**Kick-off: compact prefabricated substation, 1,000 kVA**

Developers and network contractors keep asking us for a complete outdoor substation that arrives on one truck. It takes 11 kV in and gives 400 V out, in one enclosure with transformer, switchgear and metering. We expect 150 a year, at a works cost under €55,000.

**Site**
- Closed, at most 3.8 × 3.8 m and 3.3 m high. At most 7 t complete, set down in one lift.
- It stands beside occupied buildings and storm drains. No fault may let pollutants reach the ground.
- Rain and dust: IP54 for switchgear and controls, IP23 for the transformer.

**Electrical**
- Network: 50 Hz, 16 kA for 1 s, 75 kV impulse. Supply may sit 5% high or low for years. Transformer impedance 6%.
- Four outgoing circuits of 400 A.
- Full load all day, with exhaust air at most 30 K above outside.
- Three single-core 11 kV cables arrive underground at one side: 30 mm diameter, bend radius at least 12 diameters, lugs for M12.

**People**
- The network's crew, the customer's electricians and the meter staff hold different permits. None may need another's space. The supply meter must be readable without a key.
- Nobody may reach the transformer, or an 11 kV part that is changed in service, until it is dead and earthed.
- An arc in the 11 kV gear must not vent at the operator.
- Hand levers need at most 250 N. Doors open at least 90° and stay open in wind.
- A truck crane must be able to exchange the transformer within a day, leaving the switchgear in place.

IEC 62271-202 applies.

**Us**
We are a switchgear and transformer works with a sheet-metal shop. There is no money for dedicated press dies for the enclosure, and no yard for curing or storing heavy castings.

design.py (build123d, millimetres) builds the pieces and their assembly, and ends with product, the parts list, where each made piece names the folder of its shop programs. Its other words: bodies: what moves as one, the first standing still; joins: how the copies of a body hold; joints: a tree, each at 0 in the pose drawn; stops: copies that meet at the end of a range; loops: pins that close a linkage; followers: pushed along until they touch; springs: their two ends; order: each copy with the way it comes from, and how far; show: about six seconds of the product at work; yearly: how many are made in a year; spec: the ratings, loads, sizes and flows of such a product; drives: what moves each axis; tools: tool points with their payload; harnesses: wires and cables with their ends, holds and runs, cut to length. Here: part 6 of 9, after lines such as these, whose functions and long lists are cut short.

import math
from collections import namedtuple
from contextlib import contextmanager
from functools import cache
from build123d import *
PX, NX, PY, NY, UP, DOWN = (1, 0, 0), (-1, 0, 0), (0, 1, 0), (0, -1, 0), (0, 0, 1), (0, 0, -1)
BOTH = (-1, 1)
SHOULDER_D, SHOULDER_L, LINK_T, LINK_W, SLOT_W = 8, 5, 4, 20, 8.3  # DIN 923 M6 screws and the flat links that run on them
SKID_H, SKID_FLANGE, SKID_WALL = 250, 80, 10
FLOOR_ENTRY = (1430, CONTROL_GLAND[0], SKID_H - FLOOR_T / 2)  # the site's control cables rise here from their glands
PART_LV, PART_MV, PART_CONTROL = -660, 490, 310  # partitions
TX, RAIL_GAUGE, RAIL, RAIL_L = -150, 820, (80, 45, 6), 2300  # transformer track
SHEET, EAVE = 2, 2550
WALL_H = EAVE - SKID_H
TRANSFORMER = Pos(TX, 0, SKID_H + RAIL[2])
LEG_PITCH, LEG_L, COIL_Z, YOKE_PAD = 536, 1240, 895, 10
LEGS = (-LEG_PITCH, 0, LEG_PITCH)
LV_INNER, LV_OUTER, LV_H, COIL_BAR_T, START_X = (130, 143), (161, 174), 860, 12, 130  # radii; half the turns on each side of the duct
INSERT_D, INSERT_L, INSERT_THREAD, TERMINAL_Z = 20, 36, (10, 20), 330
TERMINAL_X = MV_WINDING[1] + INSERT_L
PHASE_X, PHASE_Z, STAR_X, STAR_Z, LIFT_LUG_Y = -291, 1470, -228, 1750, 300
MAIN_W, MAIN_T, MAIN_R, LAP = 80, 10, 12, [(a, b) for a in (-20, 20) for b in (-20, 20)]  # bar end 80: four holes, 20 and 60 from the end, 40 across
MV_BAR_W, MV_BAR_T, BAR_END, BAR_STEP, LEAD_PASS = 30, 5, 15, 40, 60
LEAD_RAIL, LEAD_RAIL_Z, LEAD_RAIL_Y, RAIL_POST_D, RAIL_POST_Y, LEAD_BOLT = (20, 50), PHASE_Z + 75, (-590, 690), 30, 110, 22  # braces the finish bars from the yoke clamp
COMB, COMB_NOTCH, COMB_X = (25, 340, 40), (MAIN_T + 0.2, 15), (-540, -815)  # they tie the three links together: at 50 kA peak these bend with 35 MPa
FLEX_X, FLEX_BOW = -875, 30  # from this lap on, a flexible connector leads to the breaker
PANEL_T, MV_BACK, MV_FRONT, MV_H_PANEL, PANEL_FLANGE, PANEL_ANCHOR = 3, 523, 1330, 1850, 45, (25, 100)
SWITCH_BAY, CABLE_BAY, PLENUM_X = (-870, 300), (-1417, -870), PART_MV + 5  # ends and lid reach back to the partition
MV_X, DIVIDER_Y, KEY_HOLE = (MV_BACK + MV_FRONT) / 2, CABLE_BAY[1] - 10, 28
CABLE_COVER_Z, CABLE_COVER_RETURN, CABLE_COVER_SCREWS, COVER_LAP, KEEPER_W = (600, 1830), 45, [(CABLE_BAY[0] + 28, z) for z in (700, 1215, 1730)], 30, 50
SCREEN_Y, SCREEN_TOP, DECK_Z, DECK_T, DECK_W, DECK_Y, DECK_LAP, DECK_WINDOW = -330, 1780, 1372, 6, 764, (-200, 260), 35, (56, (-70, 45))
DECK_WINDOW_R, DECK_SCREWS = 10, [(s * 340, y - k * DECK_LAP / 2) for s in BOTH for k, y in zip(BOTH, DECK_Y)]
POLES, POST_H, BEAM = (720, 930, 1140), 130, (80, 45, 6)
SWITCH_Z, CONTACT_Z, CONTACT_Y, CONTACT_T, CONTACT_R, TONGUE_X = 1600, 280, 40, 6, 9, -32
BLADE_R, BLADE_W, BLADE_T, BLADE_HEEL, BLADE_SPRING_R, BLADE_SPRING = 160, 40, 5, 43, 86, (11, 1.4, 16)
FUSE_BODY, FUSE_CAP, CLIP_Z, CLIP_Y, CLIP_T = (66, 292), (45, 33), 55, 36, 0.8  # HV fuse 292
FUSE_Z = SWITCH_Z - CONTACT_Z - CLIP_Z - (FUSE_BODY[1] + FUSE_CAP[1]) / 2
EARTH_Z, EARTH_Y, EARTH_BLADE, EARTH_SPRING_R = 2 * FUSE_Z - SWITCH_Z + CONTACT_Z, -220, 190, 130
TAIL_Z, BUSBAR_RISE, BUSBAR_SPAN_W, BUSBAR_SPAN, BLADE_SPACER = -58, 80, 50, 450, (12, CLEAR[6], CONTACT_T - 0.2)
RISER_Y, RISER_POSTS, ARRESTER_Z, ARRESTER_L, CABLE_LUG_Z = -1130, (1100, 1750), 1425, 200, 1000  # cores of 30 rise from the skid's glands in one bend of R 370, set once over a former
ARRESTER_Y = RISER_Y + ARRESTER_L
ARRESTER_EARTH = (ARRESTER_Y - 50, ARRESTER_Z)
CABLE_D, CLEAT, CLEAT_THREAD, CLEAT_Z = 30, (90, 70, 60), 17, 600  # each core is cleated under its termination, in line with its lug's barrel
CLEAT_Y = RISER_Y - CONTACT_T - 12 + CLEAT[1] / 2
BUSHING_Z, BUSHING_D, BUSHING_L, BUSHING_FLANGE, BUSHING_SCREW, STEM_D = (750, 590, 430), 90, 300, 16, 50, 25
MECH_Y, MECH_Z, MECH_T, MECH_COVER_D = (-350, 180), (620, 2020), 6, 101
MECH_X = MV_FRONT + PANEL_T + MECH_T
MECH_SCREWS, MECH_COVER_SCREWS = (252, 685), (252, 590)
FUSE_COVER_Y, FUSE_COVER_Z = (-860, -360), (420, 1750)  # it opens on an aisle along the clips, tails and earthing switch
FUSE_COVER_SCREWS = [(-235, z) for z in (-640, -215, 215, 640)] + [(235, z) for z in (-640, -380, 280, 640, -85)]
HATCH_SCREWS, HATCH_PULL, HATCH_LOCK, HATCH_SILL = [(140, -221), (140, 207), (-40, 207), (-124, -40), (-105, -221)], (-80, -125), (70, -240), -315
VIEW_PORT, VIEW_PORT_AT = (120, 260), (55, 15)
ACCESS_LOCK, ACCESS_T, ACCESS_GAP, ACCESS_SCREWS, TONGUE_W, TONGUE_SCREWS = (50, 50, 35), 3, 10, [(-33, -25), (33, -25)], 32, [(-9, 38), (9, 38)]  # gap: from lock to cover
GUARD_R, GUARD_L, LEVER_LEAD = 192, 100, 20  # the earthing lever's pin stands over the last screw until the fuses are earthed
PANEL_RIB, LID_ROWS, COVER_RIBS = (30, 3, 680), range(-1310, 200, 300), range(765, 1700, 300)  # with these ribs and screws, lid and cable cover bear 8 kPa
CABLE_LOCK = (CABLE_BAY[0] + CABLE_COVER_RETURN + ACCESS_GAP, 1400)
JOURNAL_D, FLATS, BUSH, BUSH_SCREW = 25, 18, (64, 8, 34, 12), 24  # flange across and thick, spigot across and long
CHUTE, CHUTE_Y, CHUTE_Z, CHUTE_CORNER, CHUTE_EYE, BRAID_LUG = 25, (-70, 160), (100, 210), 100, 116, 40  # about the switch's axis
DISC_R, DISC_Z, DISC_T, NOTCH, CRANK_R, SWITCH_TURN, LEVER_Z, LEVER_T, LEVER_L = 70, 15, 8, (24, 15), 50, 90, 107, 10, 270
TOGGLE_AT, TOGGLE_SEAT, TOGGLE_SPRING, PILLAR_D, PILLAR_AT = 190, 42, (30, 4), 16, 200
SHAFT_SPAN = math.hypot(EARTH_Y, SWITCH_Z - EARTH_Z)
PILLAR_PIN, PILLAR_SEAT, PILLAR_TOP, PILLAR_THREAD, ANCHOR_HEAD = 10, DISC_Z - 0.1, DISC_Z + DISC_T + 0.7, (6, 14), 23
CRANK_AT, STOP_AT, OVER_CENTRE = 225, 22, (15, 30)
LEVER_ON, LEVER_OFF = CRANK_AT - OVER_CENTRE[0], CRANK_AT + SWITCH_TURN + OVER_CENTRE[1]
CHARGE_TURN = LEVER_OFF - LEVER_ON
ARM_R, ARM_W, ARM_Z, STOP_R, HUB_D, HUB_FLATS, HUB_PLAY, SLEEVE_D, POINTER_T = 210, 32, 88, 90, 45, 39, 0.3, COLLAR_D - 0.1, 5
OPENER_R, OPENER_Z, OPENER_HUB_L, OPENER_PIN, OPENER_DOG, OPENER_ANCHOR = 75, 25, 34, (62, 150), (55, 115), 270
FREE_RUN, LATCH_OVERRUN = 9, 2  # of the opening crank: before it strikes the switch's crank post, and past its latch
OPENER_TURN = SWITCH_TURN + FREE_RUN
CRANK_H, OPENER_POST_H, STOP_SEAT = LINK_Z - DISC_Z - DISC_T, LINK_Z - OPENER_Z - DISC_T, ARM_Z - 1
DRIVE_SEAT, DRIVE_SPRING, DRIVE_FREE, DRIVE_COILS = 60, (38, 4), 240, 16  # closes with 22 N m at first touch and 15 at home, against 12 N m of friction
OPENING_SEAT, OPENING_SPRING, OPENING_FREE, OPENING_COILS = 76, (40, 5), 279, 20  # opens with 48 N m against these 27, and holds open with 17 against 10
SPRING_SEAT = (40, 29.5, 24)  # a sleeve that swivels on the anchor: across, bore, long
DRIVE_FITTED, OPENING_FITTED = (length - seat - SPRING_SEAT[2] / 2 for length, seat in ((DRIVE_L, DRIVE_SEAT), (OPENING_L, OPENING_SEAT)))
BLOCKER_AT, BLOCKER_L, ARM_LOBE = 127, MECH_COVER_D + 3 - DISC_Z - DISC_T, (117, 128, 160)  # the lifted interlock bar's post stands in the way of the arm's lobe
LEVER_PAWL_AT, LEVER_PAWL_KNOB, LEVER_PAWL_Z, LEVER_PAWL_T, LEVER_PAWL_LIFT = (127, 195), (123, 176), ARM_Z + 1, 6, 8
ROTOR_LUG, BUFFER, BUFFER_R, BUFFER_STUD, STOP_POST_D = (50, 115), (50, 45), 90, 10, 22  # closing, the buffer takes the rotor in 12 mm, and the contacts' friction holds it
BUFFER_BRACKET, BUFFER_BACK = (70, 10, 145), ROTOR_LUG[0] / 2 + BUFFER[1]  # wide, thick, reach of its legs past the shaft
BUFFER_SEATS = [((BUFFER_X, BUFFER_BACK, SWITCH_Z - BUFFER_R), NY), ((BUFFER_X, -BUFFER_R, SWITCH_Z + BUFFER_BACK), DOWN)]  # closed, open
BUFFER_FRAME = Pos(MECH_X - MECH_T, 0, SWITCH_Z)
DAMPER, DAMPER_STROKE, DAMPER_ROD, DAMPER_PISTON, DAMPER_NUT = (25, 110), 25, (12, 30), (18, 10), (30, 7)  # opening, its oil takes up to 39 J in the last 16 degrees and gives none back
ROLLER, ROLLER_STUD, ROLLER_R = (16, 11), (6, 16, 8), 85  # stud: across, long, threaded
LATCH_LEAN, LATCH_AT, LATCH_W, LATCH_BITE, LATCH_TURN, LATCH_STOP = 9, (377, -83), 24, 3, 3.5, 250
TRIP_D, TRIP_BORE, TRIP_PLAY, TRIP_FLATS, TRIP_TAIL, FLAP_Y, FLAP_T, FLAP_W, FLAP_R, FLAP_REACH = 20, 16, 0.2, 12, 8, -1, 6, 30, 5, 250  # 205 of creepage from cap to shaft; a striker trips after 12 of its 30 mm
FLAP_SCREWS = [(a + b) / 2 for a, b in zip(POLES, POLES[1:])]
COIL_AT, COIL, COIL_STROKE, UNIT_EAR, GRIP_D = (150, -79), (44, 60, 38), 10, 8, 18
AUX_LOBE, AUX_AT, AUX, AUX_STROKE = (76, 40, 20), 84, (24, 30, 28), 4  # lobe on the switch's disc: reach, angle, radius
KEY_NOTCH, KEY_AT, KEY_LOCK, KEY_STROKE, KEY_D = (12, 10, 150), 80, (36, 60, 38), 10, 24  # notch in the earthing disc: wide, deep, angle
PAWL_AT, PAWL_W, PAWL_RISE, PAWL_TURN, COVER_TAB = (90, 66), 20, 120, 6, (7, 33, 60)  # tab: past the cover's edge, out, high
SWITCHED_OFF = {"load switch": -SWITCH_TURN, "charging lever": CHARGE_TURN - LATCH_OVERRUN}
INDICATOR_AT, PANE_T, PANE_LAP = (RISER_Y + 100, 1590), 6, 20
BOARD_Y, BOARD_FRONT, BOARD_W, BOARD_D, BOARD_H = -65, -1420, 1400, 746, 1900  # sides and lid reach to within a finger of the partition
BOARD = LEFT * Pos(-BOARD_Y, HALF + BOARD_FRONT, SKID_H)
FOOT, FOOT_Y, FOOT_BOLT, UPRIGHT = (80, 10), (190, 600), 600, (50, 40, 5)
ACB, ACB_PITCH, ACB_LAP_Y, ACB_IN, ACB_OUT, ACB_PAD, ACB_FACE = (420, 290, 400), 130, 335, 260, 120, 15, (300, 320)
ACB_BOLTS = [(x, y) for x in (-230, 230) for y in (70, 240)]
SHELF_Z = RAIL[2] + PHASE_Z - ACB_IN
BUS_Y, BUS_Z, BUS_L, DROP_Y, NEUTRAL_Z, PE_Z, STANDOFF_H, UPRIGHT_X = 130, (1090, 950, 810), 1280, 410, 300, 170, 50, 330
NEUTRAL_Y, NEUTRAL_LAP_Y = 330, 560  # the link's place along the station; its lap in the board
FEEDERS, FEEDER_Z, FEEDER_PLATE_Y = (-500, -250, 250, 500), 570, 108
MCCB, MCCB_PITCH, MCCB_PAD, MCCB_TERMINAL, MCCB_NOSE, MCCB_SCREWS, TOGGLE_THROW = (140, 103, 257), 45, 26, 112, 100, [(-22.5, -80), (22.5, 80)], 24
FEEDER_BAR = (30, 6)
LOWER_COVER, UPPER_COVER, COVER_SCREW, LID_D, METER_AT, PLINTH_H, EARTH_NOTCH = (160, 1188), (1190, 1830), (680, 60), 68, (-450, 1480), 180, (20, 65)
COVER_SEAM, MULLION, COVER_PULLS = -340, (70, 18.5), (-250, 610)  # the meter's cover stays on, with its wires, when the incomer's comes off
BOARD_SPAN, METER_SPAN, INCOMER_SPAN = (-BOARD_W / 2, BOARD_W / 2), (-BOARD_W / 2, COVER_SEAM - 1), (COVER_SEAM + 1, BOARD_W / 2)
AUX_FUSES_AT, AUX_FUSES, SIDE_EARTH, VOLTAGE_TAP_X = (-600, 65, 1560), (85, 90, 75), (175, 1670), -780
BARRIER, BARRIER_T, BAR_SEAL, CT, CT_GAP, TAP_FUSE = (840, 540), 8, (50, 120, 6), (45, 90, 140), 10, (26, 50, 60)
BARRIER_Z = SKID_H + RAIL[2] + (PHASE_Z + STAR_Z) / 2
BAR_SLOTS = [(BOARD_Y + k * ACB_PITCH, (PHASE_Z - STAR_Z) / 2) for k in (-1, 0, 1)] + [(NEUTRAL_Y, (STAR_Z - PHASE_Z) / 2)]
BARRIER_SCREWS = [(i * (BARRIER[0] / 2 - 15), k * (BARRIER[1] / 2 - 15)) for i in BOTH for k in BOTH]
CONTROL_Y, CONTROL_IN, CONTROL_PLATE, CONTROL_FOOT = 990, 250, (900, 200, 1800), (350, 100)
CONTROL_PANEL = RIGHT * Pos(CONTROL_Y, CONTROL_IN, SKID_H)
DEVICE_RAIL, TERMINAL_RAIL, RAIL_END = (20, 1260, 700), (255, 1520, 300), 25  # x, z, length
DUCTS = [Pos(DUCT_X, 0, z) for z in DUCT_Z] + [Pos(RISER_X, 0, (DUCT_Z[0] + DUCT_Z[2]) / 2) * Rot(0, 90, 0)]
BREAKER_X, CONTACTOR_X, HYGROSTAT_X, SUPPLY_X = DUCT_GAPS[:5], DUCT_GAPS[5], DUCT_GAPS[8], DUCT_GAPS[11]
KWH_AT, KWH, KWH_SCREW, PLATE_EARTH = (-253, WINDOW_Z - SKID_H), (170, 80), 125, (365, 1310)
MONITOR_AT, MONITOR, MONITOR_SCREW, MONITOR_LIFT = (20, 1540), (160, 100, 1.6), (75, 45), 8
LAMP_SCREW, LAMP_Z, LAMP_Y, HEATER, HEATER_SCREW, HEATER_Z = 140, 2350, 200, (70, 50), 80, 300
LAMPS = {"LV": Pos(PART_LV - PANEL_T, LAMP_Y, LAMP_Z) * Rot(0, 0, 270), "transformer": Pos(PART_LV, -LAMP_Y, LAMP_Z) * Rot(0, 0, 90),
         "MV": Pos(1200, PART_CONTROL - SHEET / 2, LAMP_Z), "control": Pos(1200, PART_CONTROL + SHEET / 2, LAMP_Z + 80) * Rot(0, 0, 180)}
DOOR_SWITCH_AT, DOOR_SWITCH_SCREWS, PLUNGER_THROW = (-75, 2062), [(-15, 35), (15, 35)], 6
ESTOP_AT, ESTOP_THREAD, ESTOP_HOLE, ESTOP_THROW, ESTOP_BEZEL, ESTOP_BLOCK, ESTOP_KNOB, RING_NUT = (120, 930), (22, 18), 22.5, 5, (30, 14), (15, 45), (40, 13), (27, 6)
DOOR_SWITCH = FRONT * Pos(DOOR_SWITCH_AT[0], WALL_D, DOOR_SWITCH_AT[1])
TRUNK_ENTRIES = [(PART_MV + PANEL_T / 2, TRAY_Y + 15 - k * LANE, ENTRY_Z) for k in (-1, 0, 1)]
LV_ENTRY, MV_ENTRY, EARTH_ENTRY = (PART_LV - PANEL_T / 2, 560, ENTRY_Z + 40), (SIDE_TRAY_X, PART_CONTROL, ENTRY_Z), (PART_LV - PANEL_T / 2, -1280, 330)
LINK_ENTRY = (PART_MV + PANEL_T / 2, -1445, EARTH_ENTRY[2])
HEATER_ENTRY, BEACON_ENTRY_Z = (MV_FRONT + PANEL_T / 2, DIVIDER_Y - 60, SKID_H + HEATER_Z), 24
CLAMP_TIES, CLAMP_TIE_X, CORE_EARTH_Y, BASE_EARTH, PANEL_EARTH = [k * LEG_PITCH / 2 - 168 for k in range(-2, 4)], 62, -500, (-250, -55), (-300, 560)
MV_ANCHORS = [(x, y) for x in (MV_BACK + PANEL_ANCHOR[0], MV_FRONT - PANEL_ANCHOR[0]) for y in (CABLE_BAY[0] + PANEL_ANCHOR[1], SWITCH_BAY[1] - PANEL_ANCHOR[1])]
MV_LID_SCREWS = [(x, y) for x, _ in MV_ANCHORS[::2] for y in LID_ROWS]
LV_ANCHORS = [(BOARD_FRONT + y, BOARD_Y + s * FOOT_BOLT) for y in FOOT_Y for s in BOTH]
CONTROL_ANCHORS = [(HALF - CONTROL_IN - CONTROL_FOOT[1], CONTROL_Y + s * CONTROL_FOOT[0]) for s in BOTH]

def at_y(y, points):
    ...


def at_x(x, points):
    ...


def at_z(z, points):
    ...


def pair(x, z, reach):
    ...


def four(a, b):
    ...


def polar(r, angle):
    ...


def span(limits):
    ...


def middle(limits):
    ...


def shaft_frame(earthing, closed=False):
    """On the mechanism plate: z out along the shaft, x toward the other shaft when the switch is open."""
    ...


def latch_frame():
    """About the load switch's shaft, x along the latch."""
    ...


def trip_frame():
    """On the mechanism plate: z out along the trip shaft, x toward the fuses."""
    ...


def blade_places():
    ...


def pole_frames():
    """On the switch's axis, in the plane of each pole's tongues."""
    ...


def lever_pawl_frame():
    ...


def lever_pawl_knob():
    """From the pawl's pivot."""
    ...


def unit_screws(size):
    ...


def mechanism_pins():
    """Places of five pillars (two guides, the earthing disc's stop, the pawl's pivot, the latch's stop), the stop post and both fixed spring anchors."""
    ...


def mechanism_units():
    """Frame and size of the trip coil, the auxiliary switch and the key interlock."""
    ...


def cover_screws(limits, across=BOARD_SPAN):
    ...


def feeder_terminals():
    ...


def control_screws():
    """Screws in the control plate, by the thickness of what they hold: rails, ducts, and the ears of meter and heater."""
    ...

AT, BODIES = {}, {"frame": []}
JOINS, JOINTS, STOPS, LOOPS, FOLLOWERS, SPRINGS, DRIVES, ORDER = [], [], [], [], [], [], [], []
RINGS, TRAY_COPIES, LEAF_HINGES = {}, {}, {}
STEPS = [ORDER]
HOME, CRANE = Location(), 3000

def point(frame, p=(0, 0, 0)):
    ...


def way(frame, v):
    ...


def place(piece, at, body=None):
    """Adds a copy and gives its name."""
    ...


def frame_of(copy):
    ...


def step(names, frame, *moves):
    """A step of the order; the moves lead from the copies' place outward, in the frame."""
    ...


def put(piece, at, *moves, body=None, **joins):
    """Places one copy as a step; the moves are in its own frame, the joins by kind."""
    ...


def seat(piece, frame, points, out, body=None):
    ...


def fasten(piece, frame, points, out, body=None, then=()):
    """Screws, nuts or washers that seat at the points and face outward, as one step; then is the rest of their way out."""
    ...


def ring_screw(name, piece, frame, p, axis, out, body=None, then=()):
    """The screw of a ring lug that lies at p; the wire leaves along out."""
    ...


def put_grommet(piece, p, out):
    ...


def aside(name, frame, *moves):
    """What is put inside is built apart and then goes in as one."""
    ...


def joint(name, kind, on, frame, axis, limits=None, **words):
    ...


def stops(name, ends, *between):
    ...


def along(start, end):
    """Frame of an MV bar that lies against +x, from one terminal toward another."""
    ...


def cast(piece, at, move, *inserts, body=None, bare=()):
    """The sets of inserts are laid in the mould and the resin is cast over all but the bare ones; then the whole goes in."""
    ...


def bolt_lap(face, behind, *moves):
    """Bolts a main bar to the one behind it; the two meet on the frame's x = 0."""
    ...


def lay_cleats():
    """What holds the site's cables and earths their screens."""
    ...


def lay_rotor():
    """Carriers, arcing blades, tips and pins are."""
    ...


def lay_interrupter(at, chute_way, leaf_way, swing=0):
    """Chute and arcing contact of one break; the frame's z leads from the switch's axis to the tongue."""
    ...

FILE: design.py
def lay_mv_panel():
    out = Rot(0, 90, 0)
    line_z, fuse_z = SWITCH_Z + CONTACT_Z, SWITCH_Z - CONTACT_Z
    rows = [(CONTACT_Y + POST_H, z) for z in (EARTH_Z, fuse_z, line_z)] + [(RISER_Y + POST_H, z) for z in RISER_POSTS]
    arresters = (ARRESTER_Y + MV_BAR_T, ARRESTER_Z)
    shafts = [(0, SWITCH_Z), (EARTH_Y, EARTH_Z)]

    def bushes(x, plate):
        put("Trip bush", trip_frame() * Pos(0, 0, x - MECH_X), (0, 0, 100), glue=plate)  # with retaining compound
        for y, z in shafts:
            put("Shaft bush", Pos(x, y, z) * out, (0, 0, 100))
        fasten("Patch screw M6x16", HOME, [(x + BUSH[1], y + s * BUSH_SCREW, z) for y, z in shafts for s in BOTH], PX)

    with aside("MV panel", HOME, (0, 0, CRANE)):
        sheets = {}
        for side, x in (("back", MV_BACK), ("front", MV_FRONT)):
            sheets["Switch", side] = put(f"Switch bay {side}", Pos(x, middle(SWITCH_BAY), SKID_H), (0, 100, 0))
            sheets["Cable", side] = put(f"Cable bay {side}", Pos(x, middle(CABLE_BAY), SKID_H), (0, -100, 0), weld=sheets["Switch", side])
        divider, deck = Pos(MV_X, DIVIDER_Y, SKID_H), Pos(MV_X, 0, DECK_Z)
        put("Bay divider", divider, (0, -800, 0), weld=[sheets["Cable", "back"], sheets["Cable", "front"]])
        put("Plenum baffle", Pos(MV_BACK - PANEL_T, DIVIDER_Y, SKID_H), (-50, 0, 0), weld=sheets["Cable", "back"])
        for y, z in [*rows, arresters]:
            put("Insulator beam", Pos(MV_BACK, y, z), (0, math.copysign(600, y), 0), weld=[sheets["Switch" if y > 0 else "Cable", side] for side in ("back", "front")])
        put("Busbar screen", deck, (0, 1300, 0), weld=[sheets["Switch", "back"], sheets["Switch", "front"]])
        put("Cleat rail", Pos(MV_BACK, CLEAT_Y + MV_BAR_T, CLEAT_Z), (0, -600, 0), weld=[sheets["Cable", "back"], sheets["Cable", "front"]])
        for bay, y in (("Switch", SWITCH_BAY[1]), ("Cable", CABLE_BAY[0] - PANEL_T)):
            put(f"{bay} bay end", Pos(MV_X, y, SKID_H), (0, math.copysign(100, y), 0), weld=[sheets[bay, "back"], sheets[bay, "front"]])
        put("Heater", divider * Pos(0, 0, HEATER_Z), (0, -100, 0), (0, 0, 200), (0, -600, 0))
        fasten("Tapping screw", divider, at_y(-4, pair(0, HEATER_Z, HEATER_SCREW)), NY)
        put("Switch deck", deck, (40, -110, 20), (0, 0, 800))
        STEPS[-1][-1]["turn"] = {"at": point(deck, (-DECK_W / 2, 0, 0)), "axis": NY, "angle": 25}
        fasten("Tapping screw", deck, at_z(DECK_T, DECK_SCREWS), UP)
        for y, z in rows:
            for x in POLES:
                at = Pos(x, y, z) * Rot(90, 0, 0)
                if z == RISER_POSTS[1]:
                    put("Voltage sensor", at, (0, 0, 400))
                else:
                    cast("Post insulator", at, (0, 0, 400), seat("Brass insert", at, [(0, 0, 0)], DOWN) + seat("Brass insert", at, [(0, 0, POST_H)], UP))
        put("Arrester earth bar", Pos(MV_FRONT, ARRESTER_Y, ARRESTER_Z), (-80, -10, 0), (0, -600, 0))
        for x in POLES:
            put("Surge arrester", Pos(x, ARRESTER_Y, ARRESTER_Z) * Rot(90, 0, 0), (0, 0, 500))
        for some, way_out in ((rows[:2], [(0, 45, 0), (0, 0, -110), (0, -850, 0), (700, 0, 0)]), (rows[2:3], [(0, 45, 0), (0, 0, 400)]),
                              (rows[3:], [(0, 40, 0), (0, 0, -110), (0, -700, 0)])):
            fasten("Bolt M10x20", HOME, [(x, y + BEAM[2], z) for y, z in some for x in POLES], PY, then=way_out)
        fasten("Lap bolt M10x30", HOME, [(x, arresters[0] + BEAM[2], ARRESTER_Z) for x in POLES], PY, then=[(0, 100, 0)])
        ring_screw("arresters", "Lap bolt M10x30", HOME, (MV_FRONT + PANEL_T, *ARRESTER_EARTH), PX, DOWN)
        fasten("Nut M10", HOME, [(MV_FRONT - MV_BAR_T, *ARRESTER_EARTH)], NX, then=[(-60, 0, 0), (0, -700, 0)])
        lay_cleats()
        bushes(MV_BACK, sheets["Switch", "back"])
        lay_rotor()
        face = CONTACT_T / 2 + BLADE_T
        with aside("earthing shaft", HOME, (1000, 0, 0)):
            shaft = put("Earthing shaft", shaft_frame(True), body="earthing switch")
            for piece, x in zip(("Earthing blade", "Pressure blade") * len(POLES), blade_places()[::-1]):
                put(piece, Pos(x, EARTH_Y, EARTH_Z), (-700, 0, 0), body="earthing switch", solder=shaft)
            pins = [(x + TONGUE_X, EARTH_Y, EARTH_Z - EARTH_SPRING_R) for x in POLES]
            step(seat("Blade spacer", Pos(CONTACT_T / 2, 0, 0), pins, NX, "earthing switch"), HOME, (0, -50, 0))
            for piece, x in (("Contact spring", -face), ("Patch screw M6x35", -face - BLADE_SPRING[2])):
                fasten(piece, Pos(x, 0, 0), pins, NX, "earthing switch")
            ear = AT["Earthing blade"][0] * Pos(BLADE_T / 2, 0, BRAID_LUG)  # the braid's bolt passes both blades of the front pole
            step(seat("Braid spacer", ear, [(-BLADE_T, 0, 0)], NX, "earthing switch"), HOME, (0, 0, 50))
            ring_screw("blade", "Lap bolt M10x35", ear, (0, 0, 0), PX, NY, "earthing switch")
            fasten("Nut M10", ear, [(-2 * face, 0, 0)], NX, "earthing switch")
        for x, pole in zip(POLES, pole_frames()):
            put("Line contact", Pos(x, CONTACT_Y, line_z), (0, 0, 400))  # the contacts are bolted while the closed blades hold them in line
            lay_interrupter(pole, [(0, 0, 30), (0, -60, 35), (-10, 0, 0), (0, 0, 500)], [(0, 0, 500)])
            put("Fuse contact", Pos(x, CONTACT_Y, fuse_z), (0, 0, -120), (0, -300, 0))
            lay_interrupter(pole * Rot(180, 0, 0), [(0, 100, 0), (0, 0, -800)], [(0, 0, 120), (0, 300, 0)], 70)
            put("Earthing contact", Pos(x, CONTACT_Y, EARTH_Z), (0, -60, 0), (0, 0, 150), (0, -300, 0))
            put("MV busbar", Pos(x, CONTACT_Y - CONTACT_T, line_z), (0, -20, 0), (0, 0, 1200))
        face, between_poles = CONTACT_Y - CONTACT_T, [(0, -150, 0), (100, 0, 0)]
        fasten("Lap bolt M10x30", HOME, [(x, face - CONTACT_T, line_z) for x in POLES], NY, then=between_poles)
        fasten("Lap bolt M10x25", HOME, [(x, face, z) for x in POLES for z in (fuse_z, EARTH_Z)] + [(x, RISER_Y - CONTACT_T, z) for x in POLES for z in (*RISER_POSTS, ARRESTER_Z)], NY,
               then=[(0, -20, 0), (100, 0, 0)])
        for x in POLES:
            ends = [(x, face, fuse_z - CLIP_Z), (x, face, EARTH_Z + CLIP_Z)]
            clips = [put("Fuse clip", Pos(*p), (0, -100, 0)) for p in ends]
            fasten("Screw M8x10", Pos(0, -CLIP_T, 0), ends, NY, then=between_poles)
            put("MV fuse", Pos(x, face - CLIP_Y, FUSE_Z), (0, -150, 0), clamp=clips)
        lay_mechanism(bushes)
        put("Live indicator", Pos(MV_FRONT + PANEL_T, *INDICATOR_AT) * Rot(90, 90, 0), (0, 0, 100), clamp=sheets["Cable", "front"])
        put_grommet("Heater grommet", HEATER_ENTRY, PX)
        ring_screw("panel outside", "Lap bolt M10x30", HOME, (MV_FRONT + PANEL_T, *PANEL_EARTH), PX, DOWN)
        ring_screw("panel inside", "Lap nut M10", HOME, (MV_FRONT, *PANEL_EARTH), NX, UP, then=[(0, -200, 0), (300, 0, 0)])
        RINGS["panel inside"]["on"] = RINGS["panel outside"]["on"]
    for x, y in MV_ANCHORS:
        way_out = [(0, 0, 500), (0, -500, 0)] if y < 0 else [(0, -800, 0), (0, 0, 300), (900, 0, 0)]
        fasten("Bolt M8x20", HOME, [(x, y, SKID_H + PANEL_T)], UP, then=[(MV_X - x, 0, 20), *way_out])
    for piece, x, z in zip(("Short fuse tail", "Middle fuse tail", "Long fuse tail"), POLES, BUSHING_Z):
        at = Pos(PART_MV, 0, z) * Rot(0, -90, 0)
        cast("Wall bushing", at, (0, 0, 300), [place("Bushing conductor", at)])
        fasten("Lap bolt M6x25", at, at_z(BUSHING_FLANGE, four(BUSHING_SCREW, BUSHING_SCREW)), UP, then=[(0, 0, 200)])
        tail = Plane((x + TONGUE_X - CONTACT_T / 2, 0, EARTH_Z + TAIL_Z), x_dir=DOWN, z_dir=NX).location
        step([place(piece, tail)], HOME, (0, -130, 0), (70, 0, 0), (0, -450, 0), (0, 0, 600), (800, 0, 0))
        for fastener, p, toward in (("Lap bolt M10x25", point(tail, (0, 0, MV_BAR_T)), NX), ("Nut M10", point(tail, (0, 0, -CONTACT_T)), PX),
                                    ("Lap bolt M10x25", point(at, (0, 0, -BUSHING_L / 2 - MV_BAR_T)), PX)):
            fasten(fastener, HOME, [p], toward, then=[(0, -100, 0), (0, 0, 600 - p[2]), (0, -500, 0), (1200, 0, 0)])
    lid = Pos(MV_X, middle((CABLE_BAY[0], SWITCH_BAY[1])), SKID_H + MV_H_PANEL)
    with aside("MV panel lid", lid, (0, 0, 600)):
        sheet = put("MV panel lid", lid)
        for y in LID_ROWS:
            put("Panel rib", Pos(MV_X, y, SKID_H + MV_H_PANEL + SHEET + PANEL_RIB[0]) * Rot(180, 0, 0), (0, 0, -50), weld=sheet)
    fasten("Screw M6x12", HOME, at_z(SKID_H + MV_H_PANEL + SHEET, MV_LID_SCREWS), UP)
    at = Pos(MV_FRONT + PANEL_T, middle(FUSE_COVER_Y), middle(FUSE_COVER_Z))
    put("Fuse cover", at, (5, 0, 0), (0, -40, 0), (400, 0, 0))
    fasten("Screw M6x12", at, at_x(PANEL_T, FUSE_COVER_SCREWS), PX)
    at, to_the_door = Pos(MECH_X, 0, FUSE_Z), [(160, 0, 0), (0, -60, 0), (400, 0, 0)]
    with aside("fuse hatch", at, *to_the_door):
        put("Fuse window", at * Pos(0, *VIEW_PORT_AT), (-50, 0, 0), glue=put("Fuse hatch", at))
        lay_pull(at * Pos(PANEL_T, *HATCH_PULL) * Rot(0, 0, 90), t=PANEL_T)
    fasten("Screw M6x12", at, at_x(PANEL_T, HATCH_SCREWS), PX, then=to_the_door)
    lay_access_lock("Hatch", point(at, (0, *HATCH_LOCK)), UP)
    with aside("cable cover", HOME, (1200, 0, 0)):
        cover = put("Cable cover", Pos(MV_FRONT, CABLE_BAY[0], CABLE_COVER_Z[0]))
        for z in COVER_RIBS:
            put("Panel rib", Pos(MV_X, CABLE_BAY[0] - 2 * PANEL_T - PANEL_RIB[0], z) * Rot(-90, 0, 0), (0, 0, -50), weld=cover)
    fasten("Screw M6x12", HOME, at_x(MV_FRONT + 2 * PANEL_T, CABLE_COVER_SCREWS), PX)
    lay_access_lock("Cable", (MV_FRONT + PANEL_T, *CABLE_LOCK), NY)
    lay_levers()


def lay_spring_link(crank_body, anchor_body, pieces, crank, anchor, seat, draw, swing=30, reach=None):
    """A link from the crank's seat to the anchor pin, with the spring that pushes them apart; it is hooked on and swung in. One with a reach runs in a swivelling seat."""
    body, pin = f"{crank_body} toggle", frame_of(anchor)
    toward = Vector(0, *tuple(pin.position - crank.position)[1:])
    link = Plane(crank.position, x_dir=toward, z_dir=PX).location
    middle_line, end = link * Pos(0, 0, SHOULDER_L / 2), toward.length - (SPRING_SEAT[2] if reach else PILLAR_D) / 2
    far, pivot = f"{body} seat" if reach else anchor_body, middle_line * Pos(toward.length, 0, 0)
    with aside(body, link * Rot(0, 0, swing), (-draw, 0, 0), (0, 0, 120)):
        put(pieces[0], middle_line * Pos(0, 0, -LINK_T / 2), body=body)
        coil = put(pieces[1], middle_line * Pos(seat, 0, 0) * Rot(0, 90, 0), (0, 0, 300), body=body)
        if reach:
            put("Spring seat", middle_line * Pos(end, 0, 0) * Rot(0, 90, 0), (0, 0, 200), body=far)
    STEPS[-1][-1]["turn"] = {"at": point(pin), "axis": PX, "angle": swing}
    put("Shoulder screw", link, (0, 0, 120), body=crank_body)
    if reach:
        joint(far, "hinge", anchor_body, pivot, UP)
        joint(body, "slide", far, pivot, NX, [round(length - toward.length, 1) for length in reach])
        LOOPS.append({"between": [body, crank_body], "at": point(middle_line), "axis": PX})
    else:
        joint(body, "hinge", crank_body, link, UP)
        LOOPS.append({"type": "slot", "between": [body, anchor_body], "at": point(pivot), "axis": PX, "along": way(link, PX)})
    SPRINGS.append({"copy": coil, "from": [body, point(middle_line, (seat, 0, 0))], "to": [far, point(middle_line, (end, 0, 0))]})


def lay_unit(name, pieces, at, size, limits, **words):
    """A bought case on the mechanism plate, with its plunger."""
    unit = [place(pieces[0], at), place(pieces[1], at, name)]
    step(unit, at, (0, 0, 120))
    fasten("Screw M4x8", at, at_z(3, unit_screws(size)), UP)
    joint(name, "slide", "frame", at * Pos(0, size[1] / 2, DISC_Z + DISC_T / 2), NY, limits, **words)
    stops(name, limits, *unit)
    return unit


def lay_shock_absorber(p, out):
    """Two nuts set it in the buffer bracket."""
    name, face, limits = "shock absorber", Plane(p, z_dir=out).location, [0, DAMPER_STROKE + 1]
    nose = face * Pos(0, 0, BUFFER[1])
    unit = [place("Shock absorber", nose), place("Absorber rod", nose, name)]
    step(unit, nose, (0, 0, -150))
    for z, toward in ((0, UP), (-BUFFER_BRACKET[1], DOWN)):
        step(seat("Absorber nut", face, [(0, 0, z)], toward), face, Vector(toward) * 80)
    joint(name, "slide", "frame", nose, DOWN, limits)
    stops(name, limits, *unit)
    FOLLOWERS.append({"joint": name, "between": [unit[1], "Switch rotor-1"], "toward": -1})
    return unit[0]


def lay_access_lock(name, p, toward):
    """The lock stands on the panel at p, and its tongue on the cover that lies toward there."""
    at = Plane(p, x_dir=Vector(toward).cross(Vector(PX)), z_dir=PX).location
    step([place(f"{name} lock", at), place(f"{name} tongue", at)], at, (0, 0, 150))
    fasten("One-way screw M5x10", at, at_z(ACCESS_T, ACCESS_SCREWS) + at_z(PANEL_T + ACCESS_T, TONGUE_SCREWS), UP)


def lay_load_drive(buffers, stop_post, latch_stop, fixed_anchor):
    """A fuse's striker or the trip coil lifts the latch; the lever opens the switch by the drive spring alone."""
    main, shaft, out = shaft_frame(False), shaft_frame(False, True), (0, 0, 120)
    face, arm, pivot, top = shaft * Pos(0, 0, DISC_Z + DISC_T), main * Rot(0, 0, LEVER_ON), latch_frame() * Pos(*LATCH_AT, DISC_Z), main * Pos(0, 0, OPENER_Z + DISC_T)
    crank, pin, stud = face * Pos(*polar(CRANK_R, CRANK_AT)), top * Pos(*polar(*OPENER_PIN)), top * Pos(*polar(ROLLER_R, 270 - LATCH_LEAN))
    with aside("latch disc", main, out):
        plate = put("Latch disc", shaft * Pos(0, 0, DISC_Z), body="load switch")
        post = put("Crank post", crank, out, body="load switch", weld=plate)
    latch = put("Trip latch", pivot, out, body="trip latch")
    fasten("Flange screw", pivot, [(0, 0, DISC_T)], UP, "trip latch")
    coil = lay_unit("trip coil", ("Trip coil", "Trip plunger"), *mechanism_units()[0], [0, COIL_STROKE])
    contact = lay_unit("auxiliary switch", ("Auxiliary switch", "Auxiliary plunger"), *mechanism_units()[1], [-1, AUX_STROKE])
    put("Bearing sleeve", face, out, body="load switch")
    with aside("opening crank", main, out):
        hub = put("Opening hub", face, body="opening crank")
        opener = put("Opening crank", main * Pos(0, 0, OPENER_Z), out, body="opening crank", weld=hub)
        put("Opening post", pin, out, body="opening crank", weld=opener)
        put("Opening dog", top * Pos(*polar(*OPENER_DOG)), out, body="opening crank", weld=opener)
        roller = put("Latch roller", stud * Pos(0, 0, -DISC_T) * Rot(180, 0, 0), out, body="opening crank")
        put("Nut M6", stud, out, body="opening crank")
    joint("trip latch", "hinge", "frame", trip_frame(), UP, [0, LATCH_TURN])
    joint("load switch", "hinge", "frame", main, UP, [-SWITCH_TURN, 0], after={"charging lever": 0})
    joint("opening crank", "hinge", "frame", top, UP, [-OPENER_TURN, FREE_RUN], after={"trip coil": COIL_STROKE, "load switch": -SWITCH_TURN, "charging lever": 0}, holds_by=[latch, roller])
    lay_spring_link("opening crank", "frame", ("Opening link", "Opening spring"), pin * Pos(0, 0, OPENER_POST_H), fixed_anchor, OPENING_SEAT, 130, reach=(OPENER_ANCHOR - OPENER_PIN[0], OPENER_ANCHOR + OPENER_PIN[0]))
    with aside("charging hub", main, out):
        hub = put("Charging hub", arm * Pos(0, 0, DISC_Z + DISC_T + OPENER_HUB_L) * Rot(0, 0, -90), body="charging lever")
        sector = put("Charging arm", arm * Pos(0, 0, ARM_Z), out, body="charging lever", weld=hub)
        anchor = put("Toggle anchor", arm * Pos(ARM_R, 0, ARM_Z) * Rot(180, 0, 0), out, body="charging lever", weld=sector)
    pawl = put("Lever pawl", lever_pawl_frame() * Pos(0, 0, LEVER_PAWL_Z), out, body="lever pawl")
    fasten("Flange screw", frame_of(pawl), [(0, 0, LEVER_PAWL_T + HUB_PLAY)], UP)
    joint("lever pawl", "hinge", "frame", frame_of(pawl), UP, [0, LEVER_PAWL_LIFT], holds_by="hand")
    stops("lever pawl", [0], pawl, sector)
    joint("charging lever", "hinge", "frame", main * Pos(0, 0, ARM_Z), UP, [0, CHARGE_TURN],
          after={"lever pawl": LEVER_PAWL_LIFT, "load switch": -SWITCH_TURN, "opening crank": LATCH_OVERRUN}, holds_by=[pawl, sector])
    lay_spring_link("load switch", "charging lever", ("Drive link", "Drive spring"), crank * Pos(0, 0, CRANK_H), anchor, DRIVE_SEAT, 60, -45, (ARM_R - CRANK_R, ARM_R + CRANK_R))
    stops("trip latch", [0], latch, coil[1])
    stops("trip latch", [LATCH_TURN], latch, latch_stop)
    for end, buffer in zip((0, -SWITCH_TURN), buffers):
        stops("load switch", [end], "Switch rotor-1", buffer)
    stops("opening crank", [-OPENER_TURN, FREE_RUN], opener, post)
    stops("charging lever", [0, CHARGE_TURN], sector, stop_post)
    DRIVES.append({"joint": "trip coil", "by": coil, "rated": 25, "peak": 35, "speed": 300, "brake": False})  # the loaded latch asks 16 N
    FOLLOWERS.append({"joint": "trip latch", "between": [latch, coil[1], roller], "toward": -1})
    FOLLOWERS.append({"joint": "auxiliary switch", "between": [contact[1], plate], "toward": 1})


def lay_mechanism(bushes):
    """The bar between the two discs lets only one switch be closed, and bars the charging lever while the earth is on."""
    at, out, trip = Pos(MECH_X, middle(MECH_Y), middle(MECH_Z)), (0, 0, 120), trip_frame()
    main, earth = shaft_frame(False), shaft_frame(True)
    *pins, post_at, toggle_at, opening_at = mechanism_pins()
    with aside("trip shaft", HOME, (30, 0, 0), (0, -30, 0), (1000, 0, 0)):
        put("Trip shaft", trip, body="trip latch")
        flap = Pos(*point(trip, (0, FLAP_Y, POLES[1] - MECH_X)))
        put("Striker flap", flap, (0, 0, -50), body="trip latch")
        fasten("Flange screw", flap, [(x - POLES[1], 0, -FLAP_T) for x in FLAP_SCREWS], DOWN, "trip latch")
    with aside("mechanism plate", at, (150, 0, 0)):
        plate = put("Mechanism plate", at)
        pillars = [put("Mechanism pillar", p, out, weld=plate) for p in pins]
        stop_post = put("Stop post", post_at, out, weld=plate)
        put("Pawl post", lever_pawl_frame(), out, weld=plate)
        anchors = put("Toggle anchor", toggle_at, out, weld=plate), put("Opening anchor", opening_at, out, weld=plate)
        put("Buffer bracket", BUFFER_FRAME, (-100, 0, 0), weld=plate)
        buffers = fasten("Rubber buffer", HOME, BUFFER_SEATS[0][:1], BUFFER_SEATS[0][1]) + [lay_shock_absorber(*BUFFER_SEATS[1])]
    fasten("Flange screw", at, at_x(0, four(*MECH_SCREWS)), PX)
    bushes(MECH_X, plate)
    body = "earthing switch"  # it snaps over centre between its stops
    stops(body, [0, SWITCH_TURN], put("Switch disc", earth * Pos(0, 0, DISC_Z), out, body=body), pillars[2])
    joint(body, "hinge", "frame", earth, UP, [0, SWITCH_TURN], after={**SWITCHED_OFF, "interlock": NOTCH[1]})
    lay_spring_link(body, "frame", ("Toggle link", "Toggle spring"), earth * Pos(*polar(CRANK_R, 180 - SWITCH_TURN / 2), DISC_Z + DISC_T), anchors[0], TOGGLE_SEAT, 30)
    put("Lever spacer", earth * Pos(0, 0, DISC_Z + DISC_T), out, body=body)
    slide = main * Pos(SHAFT_SPAN / 2, 0, DISC_Z)
    with aside("interlock bar", slide, out):
        bar = put("Interlock bar", slide, body="interlock")
        put("Lever blocker", main * Pos(BLOCKER_AT, 0, DISC_Z + DISC_T), out, body="interlock", weld=bar)
    pawl = put("Cover pawl", pins[3] * Pos(0, 0, DISC_Z), out, body="cover pawl")
    joint("cover pawl", "hinge", "frame", frame_of(pawl), UP, [0, PAWL_TURN])
    FOLLOWERS.append({"joint": "cover pawl", "between": [pawl, "Fuse cover-1", "Switch disc-1"], "toward": 1})
    lay_unit("key bolt", ("Key interlock", "Key bolt"), *mechanism_units()[2], [0, KEY_STROKE], after={**SWITCHED_OFF, "interlock": NOTCH[1], body: SWITCH_TURN}, holds_by=["Key interlock-1", "Key bolt-1"])
    for guide in (*pins[:2], pins[3]):
        fasten("Flange screw", guide, [(0, 0, PILLAR_TOP)], UP)
    joint("interlock", "slide", "frame", slide, NX, [0, NOTCH[1]], after=SWITCHED_OFF, holds_by="hand")  # lifted by hand; then the turned earthing disc carries it
    stops("interlock", [0, NOTCH[1]], bar, pillars[0])
    lay_load_drive(buffers, stop_post, pillars[4], anchors[1])
    with aside("mechanism cover", at, (150, 0, 0)):
        cover = put("Mechanism cover", at)
        put("Hatch surround", Pos(MECH_X, 0, FUSE_Z), (-150, 0, 0), weld=cover)
    fasten("Screw M6x12", at, at_x(SHEET, four(*MECH_COVER_SCREWS)), PX)
    put("Long grip", slide * Pos(0, 0, DISC_T), out, body="interlock")


def lay_levers():
    """They go on once the fuse cover is screwed shut."""
    out = (0, 0, 400)
    charging, earthing = (shaft_frame(earth) * Pos(0, 0, LEVER_Z) * Rot(0, 0, turn) for earth, turn in ((False, LEVER_ON - 90), (True, -LEVER_LEAD)))
    put("Charging lever", charging, out, body="charging lever")
    with aside("earthing lever", earthing, out):
        arm = put("Switch lever", earthing, body="earthing switch")
        put("Interlock pin", earthing * Pos(0, GUARD_R, 0) * Rot(180, 0, 0), out, body="earthing switch", weld=arm)
    for at, mover, shaft, play, blades in ((charging, "charging lever", "load switch", HUB_PLAY, UP), (earthing, "earthing switch", "earthing switch", 0, DOWN)):
        end = Plane(point(at, (0, 0, LEVER_T + play)), x_dir=blades, z_dir=PX).location
        put("Position pointer", end, out, body=shaft)
        fasten("Lap bolt M10x20", end, [(0, 0, POINTER_T)], UP, shaft, [out])
        put("Grip", at * Pos(0, LEVER_L, LEVER_T), out, body=mover)
    knob = put("Grip", AT["Lever pawl"][0] * Pos(lever_pawl_knob()) * Pos(0, 0, LEVER_PAWL_T), out, body="lever pawl")
    stops("lever pawl", [LEVER_PAWL_LIFT], knob, "Mechanism cover-1")


def lay_lv_board():
    down, over_plinth = (0, 0, BOARD_H), [(0, -40, 50), (0, -250, 0)]
    with aside("LV board", HOME, (0, 0, CRANE)):
        frames = [BOARD * Pos(0, BOARD_D / 2, 0) * Rot(0, 0, a) * Pos(-BOARD_W / 2, 0, 0) for a in (0, 180)]
        sides = [put(piece, at, (-100, 0, 0)) for piece, at in zip(("Metering side", "Board side"), frames)]
        feet = [put("Board foot", BOARD * Pos(0, y, 0), (0, 0, -50), weld=sides) for y in FOOT_Y]
        rail_y = BUS_Y + MAIN_T + STANDOFF_H
        uprights = [put("Busbar upright", BOARD * Pos(s * UPRIGHT_X, rail_y, 0), down, weld=feet[0]) for s in BOTH]
        put("Feeder plate", BOARD * Pos(0, FEEDER_PLATE_Y, FEEDER_Z), down, weld=sides)
        shelf = put("Breaker shelf", BOARD * Pos(0, 0, SHELF_Z), down, weld=sides + uprights)
        put("Cover mullion", BOARD * Pos(COVER_SEAM, 0, SHELF_Z), (0, -100, 0), weld=shelf)
        put("Board plinth", BOARD * Pos(0, SHEET, 0), (0, 0, -PLINTH_H), weld=sides)
        put("Fuse switch bracket", BOARD * Pos(*AUX_FUSES_AT), (0, 0, 500), weld=sides[0])
        heater = frames[0] * Pos(SHEET, 0, HEATER_Z) * Rot(0, 0, 90)
        put("Heater", heater, (0, -100, 0))
        fasten("Tapping screw", heater, at_y(-4, pair(0, 0, HEATER_SCREW)), NY)
        fuses = BOARD * Pos(*AUX_FUSES_AT) * Rot(0, 90, 0)
        put("Auxiliary fuse switch", fuses, (0, -100, 0))
        fasten("Tapping screw", fuses, at_y(-4, pair(0, 0, AUX_FUSES[0])), NY)
        put("Clinch nut", frames[0] * Plane((0, *SIDE_EARTH), z_dir=NX).location, (0, 0, 20), press=sides[0])
        ring_screw("board side", "Screw M5x12", frames[0], (SHEET, *SIDE_EARTH), PX, UP)
        posts = [p for z in (*BUS_Z, NEUTRAL_Z) for p in pair(0, z, UPRIGHT_X)]
        fasten("Busbar standoff", BOARD, at_y(rail_y, posts), NY)
        for z in BUS_Z:
            put("LV busbar", BOARD * Pos(0, BUS_Y, z), (0, -200, 0))
        put("Neutral bar", BOARD * Pos(0, BUS_Y, NEUTRAL_Z), (0, -700, 0))
        put("LV earth bar", BOARD * Pos(0, rail_y, PE_Z), (0, -80, 0), *over_plinth)
        fasten("Bolt M10x20", BOARD, at_y(BUS_Y, posts) + at_y(rail_y - MAIN_T, pair(0, PE_Z, UPRIGHT_X)), NY, then=over_plinth)
        put("Star point bond", BOARD * Pos(0, BUS_Y, NEUTRAL_Z), (0, -40, 0), *over_plinth)
        fasten("Lap bolt M10x20", BOARD * Pos(0, -CONTACT_T, 0), [(0, BUS_Y, NEUTRAL_Z), (0, rail_y - MAIN_T, PE_Z)], NY, then=over_plinth)
        ring_screw("PE bar", "Lap bolt M10x20", BOARD, (5 * UPRIGHT_X / 3, rail_y, PE_Z), PY, UP)
        for k, z in enumerate(BUS_Z):
            put(f"Dropper L{k + 1}", BOARD * Pos((k - 1) * ACB_PITCH, ACB_LAP_Y, SHELF_Z + ACB_OUT), (0, 600, 0))
            bolt_lap(BOARD * Pos((k - 1) * ACB_PITCH, BUS_Y + MAIN_T, z) * Rot(0, 0, 270), MAIN_T, (200, 0, 0))
        for n, x in enumerate(FEEDERS, 1):
            at, body = BOARD * Pos(x, FEEDER_PLATE_Y, FEEDER_Z), f"feeder {n}"
            knob = at * Pos(0, -MCCB[1], TOGGLE_THROW / 2)
            unit = [place("Feeder breaker", at), place("Feeder toggle", knob, body)]
            step(unit, at, (0, -200, 0))
            joint(body, "slide", "frame", knob, DOWN, [0, TOGGLE_THROW], holds_by=unit)
            stops(body, [0, TOGGLE_THROW], *unit)
            fasten("Screw M5x40", at, at_y(-32, MCCB_SCREWS), NY)
            tops = [p for p in feeder_terminals() if p[2] > 0]
            step([place(f"Feeder bar L{k}", at * Pos(*p)) for k, p in enumerate(tops, 1)], at, (0, -200, 0))
            fasten("Lap bolt M10x20", at * Pos(0, -FEEDER_BAR[1], 0), tops + [(p[0], BUS_Y - FEEDER_PLATE_Y, z - FEEDER_Z) for p, z in zip(tops, BUS_Z)], NY)
    fasten("Bolt M8x20", HOME, at_z(SKID_H + FOOT[1], LV_ANCHORS), UP, then=[(130, 0, 0)])

def lay_links():
    """The bars between the transformer and the two switch rooms, then the frame breaker and the covers."""
    for piece, y, z in zip(("Back MV lead", "Middle MV lead", "Front MV lead"), LEGS[::-1], BUSHING_Z):
        at = along(point(TRANSFORMER, (TERMINAL_X + MV_BAR_T, y, COIL_Z - TERMINAL_Z)), (0, 0, z))
        step([place(piece, at)], HOME, (0, 120 if y > 0 else -120, 0), (110, 0, 0), *([] if y else [(0, -600, 0)]))
        fasten("Lap bolt M10x30", at, [(0, 0, MV_BAR_T)], UP)
        fasten("Lap bolt M10x25", HOME, [(PART_MV - BUSHING_L / 2 - MV_BAR_T, 0, z)], NX, then=[(-10, 150, 0)])
    links = {}
    for piece, k in (("Back LV link", 2), ("Front LV link", 0), ("Middle LV link", 1)):
        at = TRANSFORMER * Pos(PHASE_X - COIL_BAR_T / 2, LEGS[k], PHASE_Z)
        links[k] = put(piece, at, (-60, 0, 0), (0, (1 - k) * 220, 10), (-500, 0, 0), (-100, -70 * k, 0), (-700, 0, 0))
        bolt_lap(at, COIL_BAR_T, (0, -100, 0), (LEAD_RAIL[0] + 2, 0, 0), (0, 0, 500))
    at = TRANSFORMER * Pos(STAR_X - COIL_BAR_T / 2 - MAIN_T, NEUTRAL_Y - MAIN_W, STAR_Z)
    put("Neutral link", at, (-450, 0, 0), (0, -120, 0), (-950, 0, 0))
    bolt_lap(at, MAIN_T, (0, 0, 200))
    at = Pos(PART_LV - PANEL_T, 0, BARRIER_Z)
    barrier = put("Busbar barrier", at, (-500, 0, 0), (0, 0, 1000))
    fasten("Flange screw", at, at_x(-BARRIER_T, BARRIER_SCREWS), NX)
    for slot in BAR_SLOTS:
        put("Bar seal", at * Pos(-BARRIER_T, *slot), (-500, 0, 0), (0, 0, 1000), glue=barrier)
    for k, link in sorted(links.items()):
        put("Current transformer", at * Pos(-BARRIER_T - CT_GAP, *BAR_SLOTS[k]), (-1000, 0, 0), clamp=link)
    *taps, neutral = [(VOLTAGE_TAP_X, y + MAIN_T / 2, BARRIER_Z + z) for y, z in BAR_SLOTS]
    for tap in taps:
        put("Tap fuse", Pos(*tap), (0, 15, 0), (0, 0, 500))
    ring_screw("N", "Screw M6x12", HOME, neutral, PY, DOWN)
    height, grip = BARRIER_Z + BAR_SLOTS[0][1], MAIN_W / 2 + COMB[2] - COMB_NOTCH[1]
    for x in COMB_X:
        at, bolts = Pos(x, BOARD_Y, height), [(0, s * ACB_PITCH / 2) for s in BOTH]
        for turn, s in ((0, -1), (180, 1)):
            step([place("Link comb", at * Rot(turn, 0, 0) * Pos(0, 0, -MAIN_W / 2))], at, (0, 0, s * 20), (0, -COMB[1], 0), (20, 0, 0), (0, 0, 1000))
        fasten("Bolt M10x150", at, at_z(grip, bolts), UP, then=[(20, 0, 0), (0, 0, 800)])
        fasten("Lap nut M10", at, at_z(-grip, bolts), DOWN, then=[(0, -COMB[1], 0), (20, 0, 0), (0, 0, 1000)])
    for y, _ in BAR_SLOTS[:3]:
        put("Flexible connector", Pos(FLEX_X, y, height), (0, 0, 1000))
        bolt_lap(Pos(FLEX_X, y + MAIN_T / 2, height) * Rot(0, 0, -90), MAIN_T, (0, 0, 1000))
    at = BOARD * Pos(BOARD_Y - NEUTRAL_Y - MAIN_T, NEUTRAL_LAP_Y, NEUTRAL_Z)
    put("Neutral dropper", at, (0, 0, WALL_H))
    bolt_lap(at * Pos(-MAIN_T / 2, 0, 0), MAIN_T, (100, 0, 0))
    bolt_lap(at * Pos(MAIN_T / 2, 0, RAIL[2] + STAR_Z - NEUTRAL_Z) * Rot(0, 0, 180), MAIN_T, (100, 0, 0))
    at = BOARD * Pos(0, 0, SHELF_Z)
    put("Frame breaker", at, (0, -700, 0))
    fasten("Bolt M10x20", at, at_z(4, ACB_BOLTS), UP)
    fasten("Nut M10", at, at_z(-PANEL_T, ACB_BOLTS), DOWN, then=[(0, 0, -25)])
    upper, lower = breaker_pads()
    fasten("Lap bolt M12x30", at * Pos(-MAIN_T, 0, 0), upper, NX)
    fasten("Lap bolt M12x30", at * Pos(0, 0, -MAIN_T), lower, DOWN, then=[(ACB[0], 0, 0), (0, 0, 700)])
    put("Feeder cover", BOARD * Pos(0, 0, LOWER_COVER[0]), (0, -40, 0), (0, 0, 40), (0, -300, 0))
    at = BOARD * Pos(0, 0, UPPER_COVER[0])
    cover = put("Meter cover", at, (0, -300, 0))
    with aside("incomer cover", at, (0, -300, 0)):
        put("Incomer cover", at)
        for x in COVER_PULLS:
            lay_pull(at * Pos(x, -SHEET, span(UPPER_COVER) / 2))
    fasten("Tapping screw", BOARD, at_y(-SHEET, cover_screws(LOWER_COVER) + cover_screws(UPPER_COVER, METER_SPAN) + cover_screws(UPPER_COVER, INCOMER_SPAN)), NY)
    put("Panel meter", BOARD * Pos(METER_AT[0], -SHEET, METER_AT[1]) * Rot(90, 0, 0), (0, 0, 300), clamp=cover)


def breaker_pads():
    """Mouths of the tapped holes in the frame breaker's upper and lower pads."""
    poles = [k * ACB_PITCH for k in (-1, 0, 1)]
    return [(x + MAIN_T / 2, ACB_LAP_Y + a, ACB_IN + b) for x in poles for a, b in LAP], [(x + a, ACB_LAP_Y + b, ACB_OUT) for x in poles for a, b in LAP]


def lay_stop_button(at):
    """It latches in and breaks the door switch's loop, so that load switch and frame breaker trip."""
    unit = [place("Stop button", at), place("Stop knob", at, "stop button")]
    step(unit, at, (0, 0, 100))
    fasten("Ring nut", at, [(0, 0, -SHEET)], DOWN, then=[(0, 0, -ESTOP_BLOCK[1])])
    joint("stop button", "slide", "frame", at * Pos(0, 0, ESTOP_BEZEL[1]), DOWN, [0, ESTOP_THROW], holds_by=unit)
    stops("stop button", [0, ESTOP_THROW], *unit)


def lay_control():
    at, out, screws = CONTROL_PANEL, (0, -150, 0), control_screws()
    with aside("control panel", HOME, (0, 0, CRANE)):
        plate = put("Control plate", at)
        put("Control foot", at * Pos(0, CONTROL_FOOT[1], 0), (0, 0, -50), weld=plate)
        board = at * Pos(MONITOR_AT[0], -MONITOR_LIFT, MONITOR_AT[1]) * Rot(90, 0, 0)
        for p in at_z(-MONITOR_LIFT - SHEET, four(*MONITOR_SCREW)):
            put("Board standoff", board * Pos(*p), (0, 0, -20), press=plate)
        put("Monitor board", board, (0, 0, 50))
        fasten("Screw M3x6", board, at_z(MONITOR[2], four(*MONITOR_SCREW)), UP)
        rail, short_rail = (put(piece, at * Pos(x, 0, z), out) for piece, (x, z, _) in (("DIN rail", DEVICE_RAIL), ("Terminal rail", TERMINAL_RAIL)))
        ducts = [put("Wiring duct", at * duct, out) for duct in DUCTS]
        put("Energy meter", at * Pos(KWH_AT[0], 0, KWH_AT[1]) * Rot(0, 90, 0), out)
        put("Heater", at * Pos(0, 0, HEATER_Z), out)
        fasten("Tapping screw", at, [p for thick, places in screws.items() for p in at_y(-thick, places)], NY)
        put("Clinch nut", at * Plane(*at_y(SHEET, [PLATE_EARTH]), z_dir=PY).location, (0, 0, 20), press=plate)
        ring_screw("plate", "Screw M5x12", at, *at_y(0, [PLATE_EARTH]), NY, UP)
        lay_stop_button(at * Pos(ESTOP_AT[0], 0, ESTOP_AT[1]) * Rot(90, 0, 0))
        for piece, x in (("Power supply", SUPPLY_X), ("Hygrostat", HYGROSTAT_X), ("Fan contactor", CONTACTOR_X), *(("Miniature breaker", x) for x in BREAKER_X[:0:-1]), ("Main switch", BREAKER_X[0])):
            put(piece, at * Pos(x, 0, DEVICE_RAIL[1]), (-DEVICE_RAIL[2], 0, 0), clamp=rail)
        put("Terminal row", at * Pos(TERMINAL_RAIL[0], 0, TERMINAL_RAIL[1]), (TERMINAL_RAIL[2], 0, 0), clamp=short_rail)
        for frame, duct in zip(DUCTS, ducts):
            put("Duct lid", at * frame, out, snap=duct)
    fasten("Bolt M8x20", HOME, at_z(SKID_H + FOOT[1], CONTROL_ANCHORS), UP)
    for room, lamp in LAMPS.items():
        put("Room lamp", lamp, (0, 0, 300))
        fasten("Tapping screw" if room in ("MV", "control") else "Screw M5x12", lamp, at_y(-4, pair(0, 0, LAMP_SCREW)), NY)
    for p in (*TRUNK_ENTRIES, LV_ENTRY):
        put_grommet("Trunk grommet", p, PX)
    put_grommet("Trunk grommet", MV_ENTRY, PY)
    put_grommet("Floor grommet", FLOOR_ENTRY, UP)
    for p in (EARTH_ENTRY, LINK_ENTRY):
        put_grommet("Earth grommet", p, PX)


def lay_door_switch():
    """The shut transformer door holds the plunger in; when it opens, the monitor trips the load switch and the frame breaker."""
    unit, limits = [place("Door switch", DOOR_SWITCH), place("Door switch plunger", DOOR_SWITCH, "door switch")], [-2, PLUNGER_THROW]
    step(unit, DOOR_SWITCH, (0, 100, 0), (0, 0, -200), (0, -500, 0))
    fasten("Tapping screw", DOOR_SWITCH, at_y(6, DOOR_SWITCH_SCREWS), PY)
    joint("door switch", "slide", "frame", DOOR_SWITCH, NY, limits)
    stops("door switch", limits, *unit)
    FOLLOWERS.append({"joint": "door switch", "between": [unit[1], "Louvred lock door-1"], "toward": 1})
